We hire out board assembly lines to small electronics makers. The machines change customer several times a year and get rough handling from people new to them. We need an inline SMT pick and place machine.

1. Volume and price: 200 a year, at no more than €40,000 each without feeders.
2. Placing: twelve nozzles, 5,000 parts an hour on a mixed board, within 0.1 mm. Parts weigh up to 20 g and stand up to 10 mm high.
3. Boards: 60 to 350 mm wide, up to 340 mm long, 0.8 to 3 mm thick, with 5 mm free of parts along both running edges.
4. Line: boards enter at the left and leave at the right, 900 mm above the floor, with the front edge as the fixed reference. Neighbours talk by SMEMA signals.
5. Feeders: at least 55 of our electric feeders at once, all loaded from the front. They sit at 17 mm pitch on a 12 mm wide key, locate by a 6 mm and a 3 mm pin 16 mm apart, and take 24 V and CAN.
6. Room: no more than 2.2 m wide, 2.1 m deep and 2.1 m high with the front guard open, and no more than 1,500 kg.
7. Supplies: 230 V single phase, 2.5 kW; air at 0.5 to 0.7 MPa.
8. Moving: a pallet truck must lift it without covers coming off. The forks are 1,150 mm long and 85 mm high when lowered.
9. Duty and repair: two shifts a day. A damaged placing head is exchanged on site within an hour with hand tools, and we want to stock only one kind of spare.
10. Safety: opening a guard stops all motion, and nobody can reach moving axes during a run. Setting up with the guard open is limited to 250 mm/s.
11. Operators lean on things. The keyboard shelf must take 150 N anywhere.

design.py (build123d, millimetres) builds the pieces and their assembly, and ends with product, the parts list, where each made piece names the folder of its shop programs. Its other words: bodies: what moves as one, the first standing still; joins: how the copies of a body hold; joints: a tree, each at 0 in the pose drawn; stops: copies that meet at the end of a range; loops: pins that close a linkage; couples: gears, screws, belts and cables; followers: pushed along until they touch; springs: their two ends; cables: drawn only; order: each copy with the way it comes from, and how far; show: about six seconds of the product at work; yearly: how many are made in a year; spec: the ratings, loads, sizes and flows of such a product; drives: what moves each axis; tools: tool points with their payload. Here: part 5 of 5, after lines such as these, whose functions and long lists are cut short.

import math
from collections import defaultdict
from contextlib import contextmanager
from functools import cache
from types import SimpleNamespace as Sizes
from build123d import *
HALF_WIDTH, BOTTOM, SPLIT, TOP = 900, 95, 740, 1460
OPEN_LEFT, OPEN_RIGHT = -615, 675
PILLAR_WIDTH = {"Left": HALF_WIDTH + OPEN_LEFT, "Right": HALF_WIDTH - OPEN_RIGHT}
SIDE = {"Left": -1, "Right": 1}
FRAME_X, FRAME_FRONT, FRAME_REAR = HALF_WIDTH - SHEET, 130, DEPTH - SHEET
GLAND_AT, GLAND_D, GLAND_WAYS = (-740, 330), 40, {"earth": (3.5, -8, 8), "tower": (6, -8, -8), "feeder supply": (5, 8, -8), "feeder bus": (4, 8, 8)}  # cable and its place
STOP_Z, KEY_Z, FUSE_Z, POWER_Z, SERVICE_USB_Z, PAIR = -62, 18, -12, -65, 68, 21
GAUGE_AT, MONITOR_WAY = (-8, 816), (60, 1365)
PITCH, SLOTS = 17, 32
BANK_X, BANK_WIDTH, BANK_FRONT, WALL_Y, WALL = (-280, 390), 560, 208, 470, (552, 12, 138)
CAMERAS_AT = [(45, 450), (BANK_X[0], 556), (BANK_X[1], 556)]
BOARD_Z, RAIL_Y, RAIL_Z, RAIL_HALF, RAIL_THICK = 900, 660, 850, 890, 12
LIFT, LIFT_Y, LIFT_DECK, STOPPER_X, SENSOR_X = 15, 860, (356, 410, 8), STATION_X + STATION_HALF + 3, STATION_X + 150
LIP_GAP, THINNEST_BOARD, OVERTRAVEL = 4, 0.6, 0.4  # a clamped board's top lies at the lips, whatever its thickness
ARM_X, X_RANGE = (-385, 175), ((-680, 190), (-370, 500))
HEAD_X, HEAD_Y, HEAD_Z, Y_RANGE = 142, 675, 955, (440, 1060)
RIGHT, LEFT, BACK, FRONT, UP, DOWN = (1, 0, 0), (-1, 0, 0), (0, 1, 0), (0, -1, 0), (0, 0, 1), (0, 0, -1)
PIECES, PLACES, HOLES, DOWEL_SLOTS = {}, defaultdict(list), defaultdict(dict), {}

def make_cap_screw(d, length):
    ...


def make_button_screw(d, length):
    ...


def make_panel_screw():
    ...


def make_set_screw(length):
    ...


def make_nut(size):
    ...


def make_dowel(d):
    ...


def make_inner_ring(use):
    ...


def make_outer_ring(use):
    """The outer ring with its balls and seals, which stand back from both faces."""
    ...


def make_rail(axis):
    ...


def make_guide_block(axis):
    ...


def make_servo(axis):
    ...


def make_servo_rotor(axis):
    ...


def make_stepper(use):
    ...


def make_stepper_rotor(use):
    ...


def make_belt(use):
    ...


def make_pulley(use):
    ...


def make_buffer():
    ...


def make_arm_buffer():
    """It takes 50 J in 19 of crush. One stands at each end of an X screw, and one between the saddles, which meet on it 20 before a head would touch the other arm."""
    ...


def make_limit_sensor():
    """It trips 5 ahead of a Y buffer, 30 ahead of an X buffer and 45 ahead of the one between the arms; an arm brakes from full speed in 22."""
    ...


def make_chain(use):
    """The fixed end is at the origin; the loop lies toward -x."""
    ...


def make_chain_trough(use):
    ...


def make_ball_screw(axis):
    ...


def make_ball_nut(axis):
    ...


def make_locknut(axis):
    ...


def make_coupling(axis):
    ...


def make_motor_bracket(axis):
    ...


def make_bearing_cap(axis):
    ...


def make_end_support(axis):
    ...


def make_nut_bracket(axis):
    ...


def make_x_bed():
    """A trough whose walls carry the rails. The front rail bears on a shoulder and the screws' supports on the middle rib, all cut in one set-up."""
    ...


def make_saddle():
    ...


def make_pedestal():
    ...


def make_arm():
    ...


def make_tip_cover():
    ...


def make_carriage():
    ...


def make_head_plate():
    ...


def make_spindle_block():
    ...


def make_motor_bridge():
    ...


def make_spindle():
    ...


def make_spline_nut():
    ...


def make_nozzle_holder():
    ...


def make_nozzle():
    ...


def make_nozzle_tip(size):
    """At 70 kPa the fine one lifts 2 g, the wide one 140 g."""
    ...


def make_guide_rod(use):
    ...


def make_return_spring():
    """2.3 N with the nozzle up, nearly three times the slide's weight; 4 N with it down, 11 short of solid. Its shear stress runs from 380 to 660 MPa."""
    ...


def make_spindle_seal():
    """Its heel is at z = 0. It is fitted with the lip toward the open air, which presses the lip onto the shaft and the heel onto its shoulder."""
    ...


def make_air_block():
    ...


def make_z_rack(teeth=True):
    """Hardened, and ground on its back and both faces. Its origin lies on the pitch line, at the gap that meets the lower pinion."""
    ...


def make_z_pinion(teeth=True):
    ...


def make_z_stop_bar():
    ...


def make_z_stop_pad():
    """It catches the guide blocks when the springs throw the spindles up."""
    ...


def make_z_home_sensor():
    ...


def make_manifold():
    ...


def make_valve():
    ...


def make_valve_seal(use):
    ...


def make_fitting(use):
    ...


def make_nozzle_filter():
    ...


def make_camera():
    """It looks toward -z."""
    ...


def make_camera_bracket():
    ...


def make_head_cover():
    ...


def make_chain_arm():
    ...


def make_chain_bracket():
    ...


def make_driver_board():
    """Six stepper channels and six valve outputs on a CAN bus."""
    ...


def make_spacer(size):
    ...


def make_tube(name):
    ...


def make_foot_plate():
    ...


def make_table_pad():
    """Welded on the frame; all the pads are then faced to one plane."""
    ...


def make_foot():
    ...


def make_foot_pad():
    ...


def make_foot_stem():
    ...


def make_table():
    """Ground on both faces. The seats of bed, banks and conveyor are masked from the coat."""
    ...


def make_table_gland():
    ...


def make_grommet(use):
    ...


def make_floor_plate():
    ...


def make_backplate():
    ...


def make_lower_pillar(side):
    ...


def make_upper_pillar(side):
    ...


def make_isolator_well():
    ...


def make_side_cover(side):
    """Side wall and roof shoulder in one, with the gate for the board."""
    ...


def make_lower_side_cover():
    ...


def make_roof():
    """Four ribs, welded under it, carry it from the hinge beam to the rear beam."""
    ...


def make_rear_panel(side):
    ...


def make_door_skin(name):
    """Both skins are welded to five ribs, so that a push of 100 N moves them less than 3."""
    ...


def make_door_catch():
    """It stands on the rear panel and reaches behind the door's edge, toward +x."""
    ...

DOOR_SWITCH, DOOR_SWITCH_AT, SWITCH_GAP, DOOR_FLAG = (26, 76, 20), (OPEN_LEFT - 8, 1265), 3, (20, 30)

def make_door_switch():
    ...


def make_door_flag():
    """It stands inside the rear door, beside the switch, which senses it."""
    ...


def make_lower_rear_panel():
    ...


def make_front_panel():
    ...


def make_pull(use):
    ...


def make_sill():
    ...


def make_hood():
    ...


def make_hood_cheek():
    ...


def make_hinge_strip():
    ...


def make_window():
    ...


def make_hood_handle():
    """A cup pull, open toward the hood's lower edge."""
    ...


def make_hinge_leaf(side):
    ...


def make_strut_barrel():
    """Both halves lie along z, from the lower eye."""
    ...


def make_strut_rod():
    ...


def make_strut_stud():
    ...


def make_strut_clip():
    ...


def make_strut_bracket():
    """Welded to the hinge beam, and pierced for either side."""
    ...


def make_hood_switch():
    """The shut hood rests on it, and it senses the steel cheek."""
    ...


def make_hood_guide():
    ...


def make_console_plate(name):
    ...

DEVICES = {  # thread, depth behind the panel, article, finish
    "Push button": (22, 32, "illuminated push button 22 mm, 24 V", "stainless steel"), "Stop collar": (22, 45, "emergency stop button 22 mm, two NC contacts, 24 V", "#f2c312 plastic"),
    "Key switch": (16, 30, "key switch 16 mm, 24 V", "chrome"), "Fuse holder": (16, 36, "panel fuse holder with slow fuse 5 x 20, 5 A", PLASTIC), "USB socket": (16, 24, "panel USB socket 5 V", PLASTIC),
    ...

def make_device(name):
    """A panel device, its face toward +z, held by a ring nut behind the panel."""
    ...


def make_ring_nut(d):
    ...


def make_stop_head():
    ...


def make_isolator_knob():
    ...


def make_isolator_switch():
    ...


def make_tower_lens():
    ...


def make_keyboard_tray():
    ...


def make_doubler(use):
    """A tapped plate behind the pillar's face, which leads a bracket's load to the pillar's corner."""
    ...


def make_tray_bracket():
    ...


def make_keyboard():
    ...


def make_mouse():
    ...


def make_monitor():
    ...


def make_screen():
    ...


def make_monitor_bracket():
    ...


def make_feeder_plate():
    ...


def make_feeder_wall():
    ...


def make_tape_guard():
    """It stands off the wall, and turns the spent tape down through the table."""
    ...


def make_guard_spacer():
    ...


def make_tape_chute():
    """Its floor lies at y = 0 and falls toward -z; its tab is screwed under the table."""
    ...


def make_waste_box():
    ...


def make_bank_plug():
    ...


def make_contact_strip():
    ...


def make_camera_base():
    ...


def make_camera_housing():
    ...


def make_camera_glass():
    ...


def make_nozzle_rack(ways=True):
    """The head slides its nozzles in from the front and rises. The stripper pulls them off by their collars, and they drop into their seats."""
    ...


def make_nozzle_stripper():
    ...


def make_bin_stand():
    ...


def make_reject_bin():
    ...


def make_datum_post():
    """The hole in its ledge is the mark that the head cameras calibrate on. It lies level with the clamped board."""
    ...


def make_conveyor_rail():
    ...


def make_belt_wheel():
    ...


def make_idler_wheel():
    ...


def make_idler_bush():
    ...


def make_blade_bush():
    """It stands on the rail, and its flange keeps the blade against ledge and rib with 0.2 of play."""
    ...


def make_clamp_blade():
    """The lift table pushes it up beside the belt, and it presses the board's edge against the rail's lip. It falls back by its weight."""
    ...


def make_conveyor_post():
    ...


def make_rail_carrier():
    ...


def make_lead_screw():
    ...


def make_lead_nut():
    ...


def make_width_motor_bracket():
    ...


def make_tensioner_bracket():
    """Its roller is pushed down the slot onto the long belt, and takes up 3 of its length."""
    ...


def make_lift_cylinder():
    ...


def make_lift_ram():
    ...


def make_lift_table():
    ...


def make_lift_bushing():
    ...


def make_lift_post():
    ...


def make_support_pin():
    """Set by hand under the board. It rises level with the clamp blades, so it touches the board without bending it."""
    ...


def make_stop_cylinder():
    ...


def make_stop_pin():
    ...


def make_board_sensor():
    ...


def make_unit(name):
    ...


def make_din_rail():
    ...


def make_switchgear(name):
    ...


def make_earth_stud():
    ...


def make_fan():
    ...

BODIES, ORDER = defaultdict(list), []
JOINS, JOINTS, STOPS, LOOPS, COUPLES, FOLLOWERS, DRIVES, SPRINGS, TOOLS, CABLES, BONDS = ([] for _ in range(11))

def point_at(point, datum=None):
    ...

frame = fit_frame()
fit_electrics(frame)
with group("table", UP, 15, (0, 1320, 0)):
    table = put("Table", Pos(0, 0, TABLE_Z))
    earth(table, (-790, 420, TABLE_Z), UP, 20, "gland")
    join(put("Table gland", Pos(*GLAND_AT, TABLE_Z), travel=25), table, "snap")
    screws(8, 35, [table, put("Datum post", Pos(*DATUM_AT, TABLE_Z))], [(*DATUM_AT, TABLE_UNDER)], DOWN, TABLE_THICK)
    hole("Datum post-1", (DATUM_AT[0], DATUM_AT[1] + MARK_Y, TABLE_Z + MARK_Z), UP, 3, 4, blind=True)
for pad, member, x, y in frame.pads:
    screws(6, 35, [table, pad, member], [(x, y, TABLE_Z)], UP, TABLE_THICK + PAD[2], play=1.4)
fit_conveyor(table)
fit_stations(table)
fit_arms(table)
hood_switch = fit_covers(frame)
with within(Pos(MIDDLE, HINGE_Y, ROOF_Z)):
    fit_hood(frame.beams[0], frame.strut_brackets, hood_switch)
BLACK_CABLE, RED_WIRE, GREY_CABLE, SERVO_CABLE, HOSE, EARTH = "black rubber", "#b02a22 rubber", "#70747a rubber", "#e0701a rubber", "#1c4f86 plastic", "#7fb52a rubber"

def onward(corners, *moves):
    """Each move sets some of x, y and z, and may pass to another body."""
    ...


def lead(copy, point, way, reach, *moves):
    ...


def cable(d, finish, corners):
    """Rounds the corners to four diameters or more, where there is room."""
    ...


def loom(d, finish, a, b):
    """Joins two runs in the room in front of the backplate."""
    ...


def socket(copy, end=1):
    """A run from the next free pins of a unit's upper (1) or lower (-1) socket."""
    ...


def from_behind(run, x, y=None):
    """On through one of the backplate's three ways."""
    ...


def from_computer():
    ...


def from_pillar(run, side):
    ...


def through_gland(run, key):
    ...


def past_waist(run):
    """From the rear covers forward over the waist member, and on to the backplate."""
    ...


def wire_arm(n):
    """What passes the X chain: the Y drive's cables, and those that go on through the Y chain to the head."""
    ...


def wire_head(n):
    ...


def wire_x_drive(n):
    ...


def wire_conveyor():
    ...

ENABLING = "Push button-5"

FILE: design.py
def wire_console():
    controls = {"Push button": "Motion controller-1", "Stop collar": "Safety relay-1", "Key switch": "Safety relay-1", "Fuse holder": "Terminal block-1",
                "Start button": "Safety relay-1", "Off button": "Safety relay-1", "USB socket": None, "Pressure display": "Motion controller-1"}
    for piece, source in controls.items():
        for k in range(len(PLACES[piece])):
            run = from_pillar(lead(f"{piece}-{k + 1}", (0, 0, -DEVICES[piece][1]), DOWN, 10), "Left" if piece == "Pressure display" else "Right")
            loom(4, BLACK_CABLE, socket("Safety relay-1" if f"{piece}-{k + 1}" == ENABLING else source) if source else from_computer(), run)
    for k, side in enumerate(SIDE):
        loom(4, BLACK_CABLE, socket("Safety relay-1"), from_pillar(lead(f"Hood switch-{k + 1}", (0, 0, 0), DOWN, 70), side))
    loom(6, BLACK_CABLE, socket("Terminal block-1"), through_gland(lead("Signal tower-1", (0, 0, -16), DOWN, 80), "tower"))
    run = lead("Door switch-1", (-DOOR_SWITCH[0] / 2, -20, DOOR_SWITCH[2] / 2), LEFT, 190, {"x": OPEN_LEFT - 60, "y": 300, "z": 1170})
    loom(4, BLACK_CABLE, socket("Motion controller-1"), from_pillar(onward(run, {"x": -757}), "Left"))
    run = lead("Door switch-2", (0, -DOOR_SWITCH[1] / 2, DOOR_SWITCH[2] / 2), FRONT, 30, {"x": OPEN_LEFT - 55, "y": FRAME_REAR - 2.3, "z": 950}, {"z": 680}, {"y": FRAME_REAR - 40, "z": 650})
    loom(4, BLACK_CABLE, socket("Safety relay-1"), past_waist(run))
    middle = HALF_WIDTH - PILLAR_WIDTH["Right"] / 2
    for k, source in enumerate((from_computer(), socket("Terminal block-1"))):
        run = lead("Monitor-1", (24 + 10 * k, -8, -100), DOWN, 85 + 8 * k, {"x": middle + MONITOR_WAY[0] + 7 - 14 * k, "y": -42, "z": MONITOR_WAY[1]}, {"y": 60})
        loom(6, BLACK_CABLE, source, from_pillar(run, "Right"))
    for k, (piece, point) in enumerate((("Keyboard", (150, 65, 6)), ("Mouse", (0, 54, 4)))):  # their spare length hangs in a hank
        run = lead(f"{piece}-1", point, BACK, 60 + 20 * k, {"x": middle + PAIR * (2 * k - 1)}, {"y": -44}, {"z": 935})
        for turn in range(2):
            y = -12 - 10 * k - 5 * turn
            run = onward(run, *({"x": middle + x, "y": y, "z": z + 6 * turn - 4 * k} for x, z in ((108, 888), (94, 862), (6, 912), (20, 938))))
        plug = lead(f"USB socket-{k + 1}", (0, 0, -6), UP, 34, {"z": 950})
        cable(4, BLACK_CABLE, run + plug[::-1])


def wire_supply():
    isolator = lambda x: from_pillar(lead("Isolator switch-1", (x, -20, -66), DOWN, 8), "Right")
    loom(11, BLACK_CABLE, from_behind(lead("Mains gland-1", (0, 0, 30), DOWN, 160), -560, 1200), isolator(-12))
    loom(10, BLACK_CABLE, socket("Breaker-1"), isolator(12))
    links = [("Breaker-1", "Mains filter-1"), ("Mains filter-1", "Terminal block-1"), ("Terminal block-1", "Contactor-1"), ("Contactor-1", "Contactor-2")]
    links += [("Contactor-2", f"Servo drive-{k}") for k in range(1, 5)] + [("Terminal block-1", f"Power supply-{k}") for k in (1, 2)]
    for a, b in links:
        loom(7, GREY_CABLE, socket(a, -1), socket(b))
    for a, b in (("Power supply-1", "Terminal block-1"), ("Power supply-2", "Contactor-1"), ("Contactor-1", "Contactor-2"), ("Contactor-2", "Terminal block-1")):
        loom(8, GREY_CABLE, socket(a, -1), socket(b))
    links = [("Terminal block-1", b) for b in ("Motion controller-1", "Safety relay-1", "Width driver-1", "Driver board-1")]
    links += [("Safety relay-1", b) for b in ("Contactor-1", "Contactor-2", "Motion controller-1", "Hold valves-1", *(f"Servo drive-{k}" for k in range(1, 5)))]
    links += [("Motion controller-1", b) for b in ("Terminal block-1", "Width driver-1", "Driver board-1", *(f"Servo drive-{k}" for k in range(1, 5)))]
    for a, b in links:
        loom(4, BLACK_CABLE, socket(a, -1), socket(b))
    routes = {None: lambda run: run, "gland": lambda run: through_gland(run, "earth"), "behind": lambda run: from_behind(run, 0, 1200), "waist": past_waist,
              "roof": lambda run: from_pillar(onward(run, {"x": -757}), "Left"), "Left": lambda run: from_pillar(run, "Left"), "Right": lambda run: from_pillar(run, "Right")}
    for stud, reach, route in BONDS:
        loom(GLAND_WAYS["earth"][0], EARTH, socket("Terminal block-1"), routes[route](lead(stud, (0, 0, 16), UP, reach)))
    for source in ("Terminal block-1", "Motion controller-1"):
        loom(6, BLACK_CABLE, socket(source, -1), from_computer())
    loom(7, GREY_CABLE, socket("Terminal block-1", -1), from_behind(lead("Vacuum pump-1", (0, -130, 80), FRONT, 50), 560))
    for k, x in enumerate((-560, 560)):
        loom(3, BLACK_CABLE, socket("Terminal block-1", -1), from_behind(lead(f"Fan-{k + 1}", (59, -30, 25), UP, 130), x, 1150))
        loom(6, GREY_CABLE, socket("Motion controller-1", -1), from_behind(lead(f"SMEMA socket-{k + 1}", (0, 0, -22), DOWN, 130), -560, 1230))
    cable(10, HOSE, lead("Air inlet-1", (0, 0, -14), DOWN, 90, {"x": 760, "y": 1350}) + lead("Air regulator-1", (35, 0, 115), RIGHT, 65)[::-1])
    cable(8, HOSE, lead("Air regulator-1", (-35, 12, 115), LEFT, 120) + lead("Release regulator-1", (35, 0, 115), RIGHT, 80)[::-1])
    branch = lambda z: from_behind(lead("Air regulator-1", (-35, -18, z), LEFT, 40), 560, 1150)
    loom(6, HOSE, socket("Valve pair-1", -1), branch(100))
    loom(4, HOSE, branch(130), from_pillar(lead("Pressure display-1", (5, 0, -30), DOWN, 10), "Left"))


wire_supply()
wire_conveyor()
wire_console()
for number in (1, 2):
    wire_x_drive(number)
    wire_arm(number)
    wire_head(number)



def head_over(n, x, y):
    return {f"x {n}": x - HEAD_X - ARM_X[n - 1], f"y {n}": y - HEAD_Y}


def spindles(axis, n, value, which=range(1, 7)):
    return {f"{axis} {n}.{k}": value for k in which}


def belts(angle):
    return {f"{rail} belt {k}": angle for rail in ("front", "rear") for k in (1, 2, 3)}


PICK_Y, PLACE = WALL_Y - 20, HEAD_Z - BOARD_Z - LIP_GAP  # parts lie level with the clamped board
SHOW = [(0.7, {**belts(1100), "stopper": LIFT, "width": -40, **head_over(1, BANK_X[0] - 6 * PITCH, PICK_Y), **head_over(2, BANK_X[1] + 6 * PITCH, PICK_Y)}),
        (0.3, {"lift": LIFT, **spindles("z", 1, PLACE), **spindles("z", 2, PLACE)}), (0.25, {**spindles("z", 1, 0), **spindles("z", 2, 0)}),
        (0.4, {**head_over(1, *CAMERAS_AT[1]), **head_over(2, *CAMERAS_AT[2]), **spindles("r", 1, 180), **spindles("r", 2, -180)}),
        (0.5, {**head_over(1, -60, 720), **spindles("r", 1, 90)}), (0.2, spindles("z", 1, PLACE, (1, 3, 5))), (0.2, spindles("z", 1, 0)),
        (0.4, {**head_over(1, 190, 830), **head_over(2, BANK_X[1] + 12 * PITCH, PICK_Y), **spindles("r", 1, -90)}), (0.2, spindles("z", 1, PLACE, (2, 4, 6))), (0.2, spindles("z", 1, 0)),
        (0.7, {**head_over(1, BANK_X[0] - 6 * PITCH, PICK_Y), **head_over(2, 160, 830), **spindles("r", 1, 0), **spindles("r", 2, 90)}),
        (0.25, {**spindles("z", 1, PLACE), **spindles("z", 2, PLACE, (1, 3, 5))}), (0.25, {**spindles("z", 1, 0), **spindles("z", 2, 0)}),
        (0.3, {**head_over(1, *CAMERAS_AT[1]), **head_over(2, 60, 720), **spindles("r", 2, 0)}), (0.2, spindles("z", 2, PLACE, (2, 4, 6))), (0.2, spindles("z", 2, 0)),
        (0.8, {**belts(2200), "lift": 0, "stopper": 0, "width": 0, "x 1": 0, "y 1": 0, "x 2": 0, "y 2": 0}), (0.5, {"hood": 90}), (0.5, {"hood": 0})]

if __name__ == "__main__":
    assembly = Compound(children=[
        *[place * make_panel_screw() for place in PLACES["Panel screw"]],  # Panel screw
        *[place * make_set_screw(3) for place in PLACES["Set screw M3x3"]],  # Set screw M3x3
        *[place * make_set_screw(6) for place in PLACES["Set screw M3x6"]],  # Set screw M3x6
        *[place * make_nut("M4") for place in PLACES["Nut M4"]],  # Nut M4
        PLACES["Nut M5"][0] * make_nut("M5"),  # Nut M5-1
        *[place * make_nut("M24") for place in PLACES["Nut M24"]],  # Nut M24
        *[place * make_dowel(6) for place in PLACES["Dowel"]],  # Dowel
        *[place * make_dowel(4) for place in PLACES["Small dowel"]],  # Small dowel
        *[place * make_inner_ring("X thrust") for place in PLACES["X thrust bearing inner"]],  # X thrust bearing inner
        *[place * make_inner_ring("Y thrust") for place in PLACES["Y thrust bearing inner"]],  # Y thrust bearing inner
        *[place * make_inner_ring("X floating") for place in PLACES["X floating bearing inner"]],  # X floating bearing inner
        *[place * make_inner_ring("Y floating") for place in PLACES["Y floating bearing inner"]],  # Y floating bearing inner
        *[place * make_inner_ring("Spline") for place in PLACES["Spline bearing inner"]],  # Spline bearing inner
        *[place * make_inner_ring("Lifter") for place in PLACES["Lifter bearing inner"]],  # Lifter bearing inner
        *[place * make_inner_ring("Rack") for place in PLACES["Rack bearing inner"]],  # Rack bearing inner
        *[place * make_inner_ring("Idler") for place in PLACES["Idler bearing inner"]],  # Idler bearing inner
        *[place * make_inner_ring("Lead screw") for place in PLACES["Lead screw bearing inner"]],  # Lead screw bearing inner
        *[place * make_outer_ring("X thrust") for place in PLACES["X thrust bearing outer"]],  # X thrust bearing outer
        *[place * make_outer_ring("Y thrust") for place in PLACES["Y thrust bearing outer"]],  # Y thrust bearing outer
        *[place * make_outer_ring("X floating") for place in PLACES["X floating bearing outer"]],  # X floating bearing outer
        *[place * make_outer_ring("Y floating") for place in PLACES["Y floating bearing outer"]],  # Y floating bearing outer
        *[place * make_outer_ring("Spline") for place in PLACES["Spline bearing outer"]],  # Spline bearing outer
        *[place * make_outer_ring("Lifter") for place in PLACES["Lifter bearing outer"]],  # Lifter bearing outer
        *[place * make_outer_ring("Rack") for place in PLACES["Rack bearing outer"]],  # Rack bearing outer
        *[place * make_outer_ring("Idler") for place in PLACES["Idler bearing outer"]],  # Idler bearing outer
        *[place * make_outer_ring("Lead screw") for place in PLACES["Lead screw bearing outer"]],  # Lead screw bearing outer
        *[place * make_rail("X") for place in PLACES["X rail"]],  # X rail
        *[place * make_rail("Y") for place in PLACES["Y rail"]],  # Y rail
        *[place * make_rail("Width") for place in PLACES["Width rail"]],  # Width rail
        *[place * make_rail("Z") for place in PLACES["Z rail"]],  # Z rail
        *[place * make_guide_block("X") for place in PLACES["X block"]],  # X block
        *[place * make_guide_block("Y") for place in PLACES["Y block"]],  # Y block
        *[place * make_guide_block("Width") for place in PLACES["Width block"]],  # Width block
        *[place * make_guide_block("Z") for place in PLACES["Z block"]],  # Z block
        *[place * make_servo("X") for place in PLACES["X servo"]],  # X servo
        *[place * make_servo("Y") for place in PLACES["Y servo"]],  # Y servo
        *[place * make_servo_rotor("X") for place in PLACES["X servo rotor"]],  # X servo rotor
        *[place * make_servo_rotor("Y") for place in PLACES["Y servo rotor"]],  # Y servo rotor
        *[place * make_stepper("R") for place in PLACES["R motor"]],  # R motor
        *[place * make_stepper("Z") for place in PLACES["Z motor"]],  # Z motor
        *[place * make_stepper("Belt") for place in PLACES["Belt motor"]],  # Belt motor
        PLACES["Width motor"][0] * make_stepper("Width"),  # Width motor-1
        *[place * make_stepper_rotor("R") for place in PLACES["R motor rotor"]],  # R motor rotor
        *[place * make_stepper_rotor("Z") for place in PLACES["Z motor rotor"]],  # Z motor rotor
        *[place * make_stepper_rotor("Belt") for place in PLACES["Belt motor rotor"]],  # Belt motor rotor
        PLACES["Width motor rotor"][0] * make_stepper_rotor("Width"),  # Width motor rotor-1
        *[place * make_belt("Short") for place in PLACES["Short belt"]],  # Short belt
        *[place * make_belt("Long") for place in PLACES["Long belt"]],  # Long belt
        *[place * make_belt("Edge") for place in PLACES["Edge belt"]],  # Edge belt
        PLACES["Link belt"][0] * make_belt("Link"),  # Link belt-1
        PLACES["Width belt"][0] * make_belt("Width"),  # Width belt-1
        *[place * make_pulley("Motor") for place in PLACES["Motor pulley"]],  # Motor pulley
        *[place * make_pulley("Spline") for place in PLACES["Spline pulley"]],  # Spline pulley
        *[place * make_pulley("Width") for place in PLACES["Width pulley"]],  # Width pulley
        *[place * make_buffer() for place in PLACES["Buffer"]],  # Buffer
        *[place * make_arm_buffer() for place in PLACES["Arm buffer"]],  # Arm buffer
        *[place * make_limit_sensor() for place in PLACES["Limit sensor"]],  # Limit sensor
        *[place * make_chain("Y") for place in PLACES["Y chain"]],  # Y chain
        PLACES["Left X chain"][0] * make_chain("Left X"),  # Left X chain-1
        PLACES["Right X chain"][0] * make_chain("Right X"),  # Right X chain-1
        *[place * make_chain_trough("Y") for place in PLACES["Y chain trough"]],  # Y chain trough
        PLACES["Left X chain trough"][0] * make_chain_trough("Left X"),  # Left X chain trough-1
        PLACES["Right X chain trough"][0] * make_chain_trough("Right X"),  # Right X chain trough-1
        *[place * make_ball_screw("X") for place in PLACES["X ball screw"]],  # X ball screw
        *[place * make_ball_screw("Y") for place in PLACES["Y ball screw"]],  # Y ball screw
        *[place * make_ball_nut("X") for place in PLACES["X ball nut"]],  # X ball nut
        *[place * make_ball_nut("Y") for place in PLACES["Y ball nut"]],  # Y ball nut
        *[place * make_locknut("X") for place in PLACES["X locknut"]],  # X locknut
        *[place * make_locknut("Y") for place in PLACES["Y locknut"]],  # Y locknut
        *[place * make_coupling("X") for place in PLACES["X coupling"]],  # X coupling
        *[place * make_coupling("Y") for place in PLACES["Y coupling"]],  # Y coupling
        *[place * make_motor_bracket("X") for place in PLACES["X motor bracket"]],  # X motor bracket
        *[place * make_motor_bracket("Y") for place in PLACES["Y motor bracket"]],  # Y motor bracket
        *[place * make_bearing_cap("X") for place in PLACES["X bearing cap"]],  # X bearing cap
        *[place * make_bearing_cap("Y") for place in PLACES["Y bearing cap"]],  # Y bearing cap
        *[place * make_end_support("X") for place in PLACES["X end support"]],  # X end support
        *[place * make_end_support("Y") for place in PLACES["Y end support"]],  # Y end support
        *[place * make_nut_bracket("X") for place in PLACES["X nut bracket"]],  # X nut bracket
        *[place * make_nut_bracket("Y") for place in PLACES["Y nut bracket"]],  # Y nut bracket
        PLACES["X bed"][0] * make_x_bed(),  # X bed-1
        *[place * make_saddle() for place in PLACES["Saddle"]],  # Saddle
        *[place * make_pedestal() for place in PLACES["Pedestal"]],  # Pedestal
        *[place * make_arm() for place in PLACES["Arm"]],  # Arm
        *[place * make_tip_cover() for place in PLACES["Tip cover"]],  # Tip cover
        *[place * make_carriage() for place in PLACES["Carriage"]],  # Carriage
        *[place * make_head_plate() for place in PLACES["Head plate"]],  # Head plate
        *[place * make_spindle_block() for place in PLACES["Spindle block"]],  # Spindle block
        *[place * make_motor_bridge() for place in PLACES["Motor bridge"]],  # Motor bridge
        *[place * make_spindle() for place in PLACES["Spindle"]],  # Spindle
        *[place * make_spline_nut() for place in PLACES["Spline nut"]],  # Spline nut
        *[place * make_nozzle_holder() for place in PLACES["Nozzle holder"]],  # Nozzle holder
        *[place * make_nozzle() for place in PLACES["Nozzle"]],  # Nozzle
        *[place * make_nozzle_tip("Fine") for place in PLACES["Fine nozzle tip"]],  # Fine nozzle tip
        *[place * make_nozzle_tip("Wide") for place in PLACES["Wide nozzle tip"]],  # Wide nozzle tip
        *[place * make_guide_rod("Spring") for place in PLACES["Spring rod"]],  # Spring rod
        *[place * make_guide_rod("Rack") for place in PLACES["Rack rod"]],  # Rack rod
        *[place * make_return_spring() for place in PLACES["Return spring"]],  # Return spring
        *[place * make_spindle_seal() for place in PLACES["Spindle seal"]],  # Spindle seal
        *[place * make_air_block() for place in PLACES["Air block"]],  # Air block
        *[place * make_z_rack() for place in PLACES["Z rack"]],  # Z rack
        *[place * make_z_pinion() for place in PLACES["Z pinion"]],  # Z pinion
        *[place * make_z_stop_bar() for place in PLACES["Z stop bar"]],  # Z stop bar
        *[place * make_z_stop_pad() for place in PLACES["Z stop pad"]],  # Z stop pad
        *[place * make_z_home_sensor() for place in PLACES["Z home sensor"]],  # Z home sensor
        *[place * make_manifold() for place in PLACES["Manifold"]],  # Manifold
        *[place * make_valve() for place in PLACES["Valve"]],  # Valve
        *[place * make_valve_seal("nose") for place in PLACES["Valve nose seal"]],  # Valve nose seal
        *[place * make_valve_seal("head") for place in PLACES["Valve head seal"]],  # Valve head seal
        *[place * make_fitting("Spindle") for place in PLACES["Spindle fitting"]],  # Spindle fitting
        *[place * make_fitting("Gallery") for place in PLACES["Gallery fitting"]],  # Gallery fitting
        *[place * make_nozzle_filter() for place in PLACES["Nozzle filter"]],  # Nozzle filter
        *[place * make_camera() for place in PLACES["Camera"]],  # Camera
        *[place * make_camera_bracket() for place in PLACES["Camera bracket"]],  # Camera bracket
        *[place * make_head_cover() for place in PLACES["Head cover"]],  # Head cover
        *[place * make_chain_arm() for place in PLACES["Chain arm"]],  # Chain arm
        *[place * make_chain_bracket() for place in PLACES["Chain bracket"]],  # Chain bracket
        *[place * make_driver_board() for place in PLACES["Driver board"]],  # Driver board
        *[place * make_spacer("Short") for place in PLACES["Short spacer"]],  # Short spacer
        *[place * make_spacer("Long") for place in PLACES["Long spacer"]],  # Long spacer
        *[place * make_tube("Side member") for place in PLACES["Side member"]],  # Side member
        *[place * make_tube("Leg") for place in PLACES["Leg"]],  # Leg
        *[place * make_tube("Front member") for place in PLACES["Front member"]],  # Front member
        *[place * make_tube("Cross member") for place in PLACES["Cross member"]],  # Cross member
        *[place * make_tube("Rear member") for place in PLACES["Rear member"]],  # Rear member
        *[place * make_tube("Front post") for place in PLACES["Front post"]],  # Front post
        *[place * make_tube("Rear post") for place in PLACES["Rear post"]],  # Rear post
        *[place * make_tube("Inner post") for place in PLACES["Inner post"]],  # Inner post
        *[place * make_tube("Roof rail") for place in PLACES["Roof rail"]],  # Roof rail
        PLACES["Hinge beam"][0] * make_tube("Hinge beam"),  # Hinge beam-1
        PLACES["Rear beam"][0] * make_tube("Rear beam"),  # Rear beam-1
        *[place * make_tube("Door rib") for place in PLACES["Door rib"]],  # Door rib
        *[place * make_tube("Roof rib") for place in PLACES["Roof rib"]],  # Roof rib
        *[place * make_table_pad() for place in PLACES["Table pad"]],  # Table pad
        *[place * make_foot_plate() for place in PLACES["Foot plate"]],  # Foot plate
        *[place * make_foot() for place in PLACES["Foot"]],  # Foot
        *[place * make_foot_pad() for place in PLACES["Foot pad"]],  # Foot pad
        *[place * make_foot_stem() for place in PLACES["Foot stem"]],  # Foot stem
        PLACES["Table"][0] * make_table(),  # Table-1
        PLACES["Table gland"][0] * make_table_gland(),  # Table gland-1
        *[place * make_grommet("Backplate") for place in PLACES["Backplate grommet"]],  # Backplate grommet
        PLACES["Monitor grommet"][0] * make_grommet("Monitor"),  # Monitor grommet-1
        *[place * make_grommet("Sensor") for place in PLACES["Sensor grommet"]],  # Sensor grommet
        PLACES["Floor plate"][0] * make_floor_plate(),  # Floor plate-1
        PLACES["Backplate"][0] * make_backplate(),  # Backplate-1
        PLACES["Left lower pillar"][0] * make_lower_pillar("Left"),  # Left lower pillar-1
        PLACES["Right lower pillar"][0] * make_lower_pillar("Right"),  # Right lower pillar-1
        PLACES["Left upper pillar"][0] * make_upper_pillar("Left"),  # Left upper pillar-1
        PLACES["Right upper pillar"][0] * make_upper_pillar("Right"),  # Right upper pillar-1
        PLACES["Isolator well"][0] * make_isolator_well(),  # Isolator well-1
        PLACES["Left side cover"][0] * make_side_cover("Left"),  # Left side cover-1
        PLACES["Right side cover"][0] * make_side_cover("Right"),  # Right side cover-1
        *[place * make_lower_side_cover() for place in PLACES["Lower side cover"]],  # Lower side cover
        PLACES["Roof"][0] * make_roof(),  # Roof-1
        PLACES["Left rear panel"][0] * make_rear_panel("Left"),  # Left rear panel-1
        PLACES["Right rear panel"][0] * make_rear_panel("Right"),  # Right rear panel-1
        PLACES["Rear door"][0] * make_door_skin("Rear door"),  # Rear door-1
        PLACES["Rear door skirt"][0] * make_door_skin("Rear door skirt"),  # Rear door skirt-1
        *[place * make_door_catch() for place in PLACES["Door catch"]],  # Door catch
        *[place * make_door_switch() for place in PLACES["Door switch"]],  # Door switch
        PLACES["Door flag"][0] * make_door_flag(),  # Door flag-1
        PLACES["Lower rear panel"][0] * make_lower_rear_panel(),  # Lower rear panel-1
        PLACES["Front panel"][0] * make_front_panel(),  # Front panel-1
        *[place * make_pull("Panel") for place in PLACES["Panel pull"]],  # Panel pull
        *[place * make_pull("Door") for place in PLACES["Door pull"]],  # Door pull
        PLACES["Sill"][0] * make_sill(),  # Sill-1
        PLACES["Hood"][0] * make_hood(),  # Hood-1
        *[place * make_hood_cheek() for place in PLACES["Hood cheek"]],  # Hood cheek
        PLACES["Hinge strip"][0] * make_hinge_strip(),  # Hinge strip-1
        PLACES["Window"][0] * make_window(),  # Window-1
        PLACES["Hood handle"][0] * make_hood_handle(),  # Hood handle-1
        *[place * make_hinge_leaf("frame") for place in PLACES["Hinge frame leaf"]],  # Hinge frame leaf
        *[place * make_hinge_leaf("hood") for place in PLACES["Hinge hood leaf"]],  # Hinge hood leaf
        *[place * make_strut_barrel() for place in PLACES["Strut barrel"]],  # Strut barrel
        *[place * make_strut_rod() for place in PLACES["Strut rod"]],  # Strut rod
        *[place * make_strut_stud() for place in PLACES["Strut stud"]],  # Strut stud
        *[place * make_strut_clip() for place in PLACES["Strut clip"]],  # Strut clip
        *[place * make_strut_bracket() for place in PLACES["Strut bracket"]],  # Strut bracket
        *[place * make_hood_switch() for place in PLACES["Hood switch"]],  # Hood switch
        *[place * make_hood_guide() for place in PLACES["Hood guide"]],  # Hood guide
        PLACES["Button plate"][0] * make_console_plate("Button plate"),  # Button plate-1
        PLACES["Service plate"][0] * make_console_plate("Service plate"),  # Service plate-1
        PLACES["USB plate"][0] * make_console_plate("USB plate"),  # USB plate-1
        *[place * make_device("Push button") for place in PLACES["Push button"]],  # Push button
        PLACES["Stop collar"][0] * make_device("Stop collar"),  # Stop collar-1
        *[place * make_device("Key switch") for place in PLACES["Key switch"]],  # Key switch
        *[place * make_device("Fuse holder") for place in PLACES["Fuse holder"]],  # Fuse holder
        *[place * make_device("USB socket") for place in PLACES["USB socket"]],  # USB socket
        PLACES["Start button"][0] * make_device("Start button"),  # Start button-1
        PLACES["Off button"][0] * make_device("Off button"),  # Off button-1
        PLACES["Pressure display"][0] * make_device("Pressure display"),  # Pressure display-1

        PLACES["Isolator plate"][0] * make_device("Isolator plate"),  # Isolator plate-1
        PLACES["Mains gland"][0] * make_device("Mains gland"),  # Mains gland-1
        PLACES["Air inlet"][0] * make_device("Air inlet"),  # Air inlet-1
        *[place * make_device("SMEMA socket") for place in PLACES["SMEMA socket"]],  # SMEMA socket
        PLACES["Signal tower"][0] * make_device("Signal tower"),  # Signal tower-1
        *[place * make_ring_nut(22) for place in PLACES["Ring nut M22"]],  # Ring nut M22
        *[place * make_ring_nut(16) for place in PLACES["Ring nut M16"]],  # Ring nut M16
        PLACES["Stop head"][0] * make_stop_head(),  # Stop head-1
        PLACES["Isolator knob"][0] * make_isolator_knob(),  # Isolator knob-1
        PLACES["Isolator switch"][0] * make_isolator_switch(),  # Isolator switch-1
        PLACES["Tower lens"][0] * make_tower_lens(),  # Tower lens-1
        PLACES["Keyboard tray"][0] * make_keyboard_tray(),  # Keyboard tray-1
        *[place * make_doubler("Tray") for place in PLACES["Tray doubler"]],  # Tray doubler
        PLACES["Monitor doubler"][0] * make_doubler("Monitor"),  # Monitor doubler-1
        *[place * make_tray_bracket() for place in PLACES["Tray bracket"]],  # Tray bracket
        PLACES["Keyboard"][0] * make_keyboard(),  # Keyboard-1
        PLACES["Mouse"][0] * make_mouse(),  # Mouse-1
        PLACES["Monitor"][0] * make_monitor(),  # Monitor-1
        PLACES["Screen"][0] * make_screen(),  # Screen-1
        PLACES["Monitor bracket"][0] * make_monitor_bracket(),  # Monitor bracket-1
        *[place * make_feeder_plate() for place in PLACES["Feeder plate"]],  # Feeder plate
        *[place * make_feeder_wall() for place in PLACES["Feeder wall"]],  # Feeder wall
        *[place * make_tape_guard() for place in PLACES["Tape guard"]],  # Tape guard
        *[place * make_guard_spacer() for place in PLACES["Guard spacer"]],  # Guard spacer
        *[place * make_tape_chute() for place in PLACES["Tape chute"]],  # Tape chute
        *[place * make_waste_box() for place in PLACES["Waste box"]],  # Waste box
        *[place * make_bank_plug() for place in PLACES["Bank plug"]],  # Bank plug
        *[place * make_contact_strip() for place in PLACES["Contact strip"]],  # Contact strip
        *[place * make_camera_base() for place in PLACES["Camera base"]],  # Camera base
        *[place * make_camera_housing() for place in PLACES["Camera housing"]],  # Camera housing
        *[place * make_camera_glass() for place in PLACES["Camera glass"]],  # Camera glass
        *[place * make_nozzle_rack() for place in PLACES["Nozzle rack"]],  # Nozzle rack
        *[place * make_nozzle_stripper() for place in PLACES["Nozzle stripper"]],  # Nozzle stripper
        *[place * make_bin_stand() for place in PLACES["Bin stand"]],  # Bin stand
        *[place * make_reject_bin() for place in PLACES["Reject bin"]],  # Reject bin
        PLACES["Datum post"][0] * make_datum_post(),  # Datum post-1
        *[place * make_conveyor_rail() for place in PLACES["Conveyor rail"]],  # Conveyor rail
        *[place * make_belt_wheel() for place in PLACES["Belt wheel"]],  # Belt wheel
        *[place * make_idler_wheel() for place in PLACES["Idler wheel"]],  # Idler wheel
        *[place * make_idler_bush() for place in PLACES["Idler bush"]],  # Idler bush
        *[place * make_blade_bush() for place in PLACES["Blade bush"]],  # Blade bush
        *[place * make_clamp_blade() for place in PLACES["Clamp blade"]],  # Clamp blade
        *[place * make_conveyor_post() for place in PLACES["Conveyor post"]],  # Conveyor post
        *[place * make_rail_carrier() for place in PLACES["Rail carrier"]],  # Rail carrier
        *[place * make_lead_screw() for place in PLACES["Lead screw"]],  # Lead screw
        *[place * make_lead_nut() for place in PLACES["Lead nut"]],  # Lead nut
        PLACES["Width motor bracket"][0] * make_width_motor_bracket(),  # Width motor bracket-1
        PLACES["Tensioner bracket"][0] * make_tensioner_bracket(),  # Tensioner bracket-1
        PLACES["Lift cylinder"][0] * make_lift_cylinder(),  # Lift cylinder-1
        PLACES["Lift ram"][0] * make_lift_ram(),  # Lift ram-1
        PLACES["Lift table"][0] * make_lift_table(),  # Lift table-1
        *[place * make_lift_bushing() for place in PLACES["Lift bushing"]],  # Lift bushing
        *[place * make_lift_post() for place in PLACES["Lift post"]],  # Lift post
        *[place * make_support_pin() for place in PLACES["Support pin"]],  # Support pin
        PLACES["Stop cylinder"][0] * make_stop_cylinder(),  # Stop cylinder-1
        PLACES["Stop pin"][0] * make_stop_pin(),  # Stop pin-1
        *[place * make_board_sensor() for place in PLACES["Board sensor"]],  # Board sensor
        *[place * make_unit("Servo drive") for place in PLACES["Servo drive"]],  # Servo drive
        *[place * make_unit("Power supply") for place in PLACES["Power supply"]],  # Power supply
        PLACES["Mains filter"][0] * make_unit("Mains filter"),  # Mains filter-1
        PLACES["Motion controller"][0] * make_unit("Motion controller"),  # Motion controller-1
        PLACES["Width driver"][0] * make_unit("Width driver"),  # Width driver-1
        PLACES["Valve pair"][0] * make_unit("Valve pair"),  # Valve pair-1
        PLACES["Hold valves"][0] * make_unit("Hold valves"),  # Hold valves-1
        PLACES["Computer"][0] * make_unit("Computer"),  # Computer-1
        PLACES["Vacuum pump"][0] * make_unit("Vacuum pump"),  # Vacuum pump-1
        PLACES["Air regulator"][0] * make_unit("Air regulator"),  # Air regulator-1
        PLACES["Release regulator"][0] * make_unit("Release regulator"),  # Release regulator-1
        PLACES["DIN rail"][0] * make_din_rail(),  # DIN rail-1
        PLACES["Breaker"][0] * make_switchgear("Breaker"),  # Breaker-1
        *[place * make_switchgear("Contactor") for place in PLACES["Contactor"]],  # Contactor
        PLACES["Safety relay"][0] * make_switchgear("Safety relay"),  # Safety relay-1
        PLACES["Terminal block"][0] * make_switchgear("Terminal block"),  # Terminal block-1
        *[place * make_earth_stud() for place in PLACES["Earth stud"]],  # Earth stud
        *[place * make_fan() for place in PLACES["Fan"]],  # Fan
        *[place * make_button_screw(3, 8) for place in PLACES["Button screw M3x8"]],  # Button screw M3x8
        *[place * make_button_screw(3, 10) for place in PLACES["Button screw M3x10"]],  # Button screw M3x10
        *[place * make_button_screw(4, 6) for place in PLACES["Button screw M4x6"]],  # Button screw M4x6
        *[place * make_button_screw(4, 8) for place in PLACES["Button screw M4x8"]],  # Button screw M4x8
        *[place * make_button_screw(4, 10) for place in PLACES["Button screw M4x10"]],  # Button screw M4x10
        *[place * make_button_screw(4, 12) for place in PLACES["Button screw M4x12"]],  # Button screw M4x12
        *[place * make_button_screw(5, 8) for place in PLACES["Button screw M5x8"]],  # Button screw M5x8
        *[place * make_button_screw(5, 10) for place in PLACES["Button screw M5x10"]],  # Button screw M5x10
        *[place * make_button_screw(5, 12) for place in PLACES["Button screw M5x12"]],  # Button screw M5x12
        *[place * make_button_screw(5, 16) for place in PLACES["Button screw M5x16"]],  # Button screw M5x16
        *[place * make_button_screw(5, 20) for place in PLACES["Button screw M5x20"]],  # Button screw M5x20
        *[place * make_button_screw(5, 40) for place in PLACES["Button screw M5x40"]],  # Button screw M5x40
        *[place * make_button_screw(6, 10) for place in PLACES["Button screw M6x10"]],  # Button screw M6x10
        *[place * make_button_screw(6, 16) for place in PLACES["Button screw M6x16"]],  # Button screw M6x16
        *[place * make_cap_screw(2, 6) for place in PLACES["Cap screw M2x6"]],  # Cap screw M2x6
        *[place * make_cap_screw(2, 8) for place in PLACES["Cap screw M2x8"]],  # Cap screw M2x8
        *[place * make_cap_screw(2.5, 8) for place in PLACES["Cap screw M2.5x8"]],  # Cap screw M2.5x8
        *[place * make_cap_screw(2.5, 10) for place in PLACES["Cap screw M2.5x10"]],  # Cap screw M2.5x10
        *[place * make_cap_screw(3, 6) for place in PLACES["Cap screw M3x6"]],  # Cap screw M3x6
        *[place * make_cap_screw(3, 8) for place in PLACES["Cap screw M3x8"]],  # Cap screw M3x8
        *[place * make_cap_screw(3, 10) for place in PLACES["Cap screw M3x10"]],  # Cap screw M3x10
        *[place * make_cap_screw(3, 12) for place in PLACES["Cap screw M3x12"]],  # Cap screw M3x12
        *[place * make_cap_screw(3, 25) for place in PLACES["Cap screw M3x25"]],  # Cap screw M3x25
        *[place * make_cap_screw(3, 35) for place in PLACES["Cap screw M3x35"]],  # Cap screw M3x35
        *[place * make_cap_screw(3, 50) for place in PLACES["Cap screw M3x50"]],  # Cap screw M3x50
        *[place * make_cap_screw(4, 8) for place in PLACES["Cap screw M4x8"]],  # Cap screw M4x8
        *[place * make_cap_screw(4, 10) for place in PLACES["Cap screw M4x10"]],  # Cap screw M4x10
        *[place * make_cap_screw(4, 14) for place in PLACES["Cap screw M4x14"]],  # Cap screw M4x14
        *[place * make_cap_screw(4, 16) for place in PLACES["Cap screw M4x16"]],  # Cap screw M4x16
        *[place * make_cap_screw(4, 18) for place in PLACES["Cap screw M4x18"]],  # Cap screw M4x18
        *[place * make_cap_screw(4, 20) for place in PLACES["Cap screw M4x20"]],  # Cap screw M4x20
        *[place * make_cap_screw(4, 25) for place in PLACES["Cap screw M4x25"]],  # Cap screw M4x25
        *[place * make_cap_screw(4, 40) for place in PLACES["Cap screw M4x40"]],  # Cap screw M4x40
        *[place * make_cap_screw(4, 45) for place in PLACES["Cap screw M4x45"]],  # Cap screw M4x45
        *[place * make_cap_screw(4, 50) for place in PLACES["Cap screw M4x50"]],  # Cap screw M4x50
        *[place * make_cap_screw(5, 12) for place in PLACES["Cap screw M5x12"]],  # Cap screw M5x12
        *[place * make_cap_screw(5, 16) for place in PLACES["Cap screw M5x16"]],  # Cap screw M5x16
        *[place * make_cap_screw(5, 18) for place in PLACES["Cap screw M5x18"]],  # Cap screw M5x18
        *[place * make_cap_screw(5, 20) for place in PLACES["Cap screw M5x20"]],  # Cap screw M5x20
        *[place * make_cap_screw(5, 25) for place in PLACES["Cap screw M5x25"]],  # Cap screw M5x25
        *[place * make_cap_screw(5, 55) for place in PLACES["Cap screw M5x55"]],  # Cap screw M5x55
        *[place * make_cap_screw(5, 60) for place in PLACES["Cap screw M5x60"]],  # Cap screw M5x60
        *[place * make_cap_screw(6, 16) for place in PLACES["Cap screw M6x16"]],  # Cap screw M6x16
        *[place * make_cap_screw(6, 20) for place in PLACES["Cap screw M6x20"]],  # Cap screw M6x20
        *[place * make_cap_screw(6, 25) for place in PLACES["Cap screw M6x25"]],  # Cap screw M6x25
        *[place * make_cap_screw(6, 30) for place in PLACES["Cap screw M6x30"]],  # Cap screw M6x30
        *[place * make_cap_screw(6, 35) for place in PLACES["Cap screw M6x35"]],  # Cap screw M6x35
        *[place * make_cap_screw(8, 25) for place in PLACES["Cap screw M8x25"]],  # Cap screw M8x25
        *[place * make_cap_screw(8, 30) for place in PLACES["Cap screw M8x30"]],  # Cap screw M8x30
        *[place * make_cap_screw(8, 35) for place in PLACES["Cap screw M8x35"]],  # Cap screw M8x35
        *[place * make_cap_screw(8, 45) for place in PLACES["Cap screw M8x45"]],  # Cap screw M8x45
        *[place * make_cap_screw(8, 100) for place in PLACES["Cap screw M8x100"]],  # Cap screw M8x100
        *[place * make_cap_screw(12, 45) for place in PLACES["Cap screw M12x45"]],  # Cap screw M12x45
    ])

for piece, holes in HOLES.items():
    if tapped_holes := [h for h in holes.values() if h.pitch]:
        PIECES[piece]["threads"] = [{"male": False, "d": h.d, "pitch": h.pitch, "from": h.at, "to": list(Vector(h.at) + Vector(h.way) * min(h.depth, h.wall))} for h in tapped_holes]

product = {
    "name": "Twin-arm SMT placement machine, 12 nozzles",
    "yearly": 200,
    "pieces": {name: entry for name, entry in PIECES.items() if PLACES[name]},
    "bodies": BODIES,
    "joins": JOINS,
    "joints": JOINTS,
    "stops": STOPS,
    "loops": LOOPS,
    "couples": COUPLES,
    "followers": FOLLOWERS,
    "drives": DRIVES,
    "tools": TOOLS,
    "springs": SPRINGS,
    # Mains, 230 V 11 A: gland, isolator, breaker C16, filter, terminal block. From its fused ways, unswitched: computer, vacuum pump and both power supplies.
    # Through two poles of both contactors in series: four servo drives (15 A peak each). An earth wire runs from the terminal block to the stud of the frame, the table and every fixed cover.
    # 24 V control, 25 A, power supply 1, never switched, by fused ways of 2 A: motion controller, safety relay, contactor coils, monitor, fans, and the logic, sensors and outputs of all five
    # driver boards. So the tower signals a stop, the valve pair stays set while the air trapped by the hold valves clamps the board, the nozzles keep their parts and the Z encoders their counts. The computer feeds the cameras over their GigE cables (PoE, IEEE 802.3af).
    # 24 V motion, 25 A, power supply 2, through the third pole of both contactors: the stepper stages of each head (5 A at most) by a slow panel fuse of 5 A; those of the conveyor board and the
    # width driver by fused ways of 4 A, and the feeders by one of 3 A.
    # X servos (4.2 A, 12.6 A peak): drives 1 and 2, by a motor and an encoder cable through the bed. Y servos (2.8 A, 8.4 A peak): drives 3 and 4, through the X chains.
    # Z steppers (0.7 A, 16 microsteps) and R steppers (64 microsteps), the Z encoders, home and vacuum sensors and the valves: two driver boards on each head, by one cable through both chains.
    # Belt steppers (0.7 A), board sensors, signal tower and the valve pair: the driver board on the backplate. Width stepper (2 A): the width driver, homed on its sensor.
    # CAN: one line from head to head by way of the terminal block, terminated on its two last boards; the controller's second port serves the feeders.
    # Limit, cylinder and pressure switches, push buttons and SMEMA: the controller's inputs. No axis has a brake; springs lift the spindles.
    # As the arms near each other, the controller slows both to 0.4 m/s before they are 45 mm from touching, where their sensor trips.
    # Stop button, both hood switches and the rear door's switch: two channels into the safety relay. It has the four drives brake (safe stop 1), and after 0.2 s takes their torque off and
    # drops the contactors. The hold valves lose their supply from the relay at once, and close. The start button resets it.
    # Set-up with the hood open: the key switch has the relay put drives and controller to a safely limited 250 mm/s, and they move only while the lower left push button is held, which also opens the hold valves.
    # Air, 0.6 MPa: inlet, filter regulator, valve pair, hold valves, lift and stop cylinders. The release regulator gives the heads 0.03 MPa, and the pump their vacuum.
    "cables": CABLES,
    "order": ORDER,
    "show": [{"move": move, "seconds": seconds} for seconds, move in SHOW],
    "spec": {
        "size": [1979, 1848, 1827],
        "grams": 1300000,
        "volts": 230,
        "watts": 2500,
        # The way of the vacuum, from a filter through its valve to the gallery, and from a nozzle through its spindle to the hose; 0.8 bar is the suction
        "flows": [{"of": "air", "bar": 0.8, "in": point_at((0, 0, -5.2), PLACES["Nozzle filter"][0]), "out": point_at((0, 0, -11), PLACES["Gallery fitting"][0]), "bore": 1},
                  {"of": "air", "bar": 0.8, "in": point_at((0, 0, 19.6), PLACES["Nozzle holder"][0]), "out": point_at((0, 0, 5), PLACES["Spindle fitting"][0]), "bore": 1}],
        "mates": [["Monitor bracket-1", "VESA 75"]],
        "loads": [{"on": "Keyboard tray-1", "newtons": 150, "way": list(DOWN)}, {"joint": "hood", "newtons": 100}, {"in": "Manifold-1", "bar": 7}],
    },
}
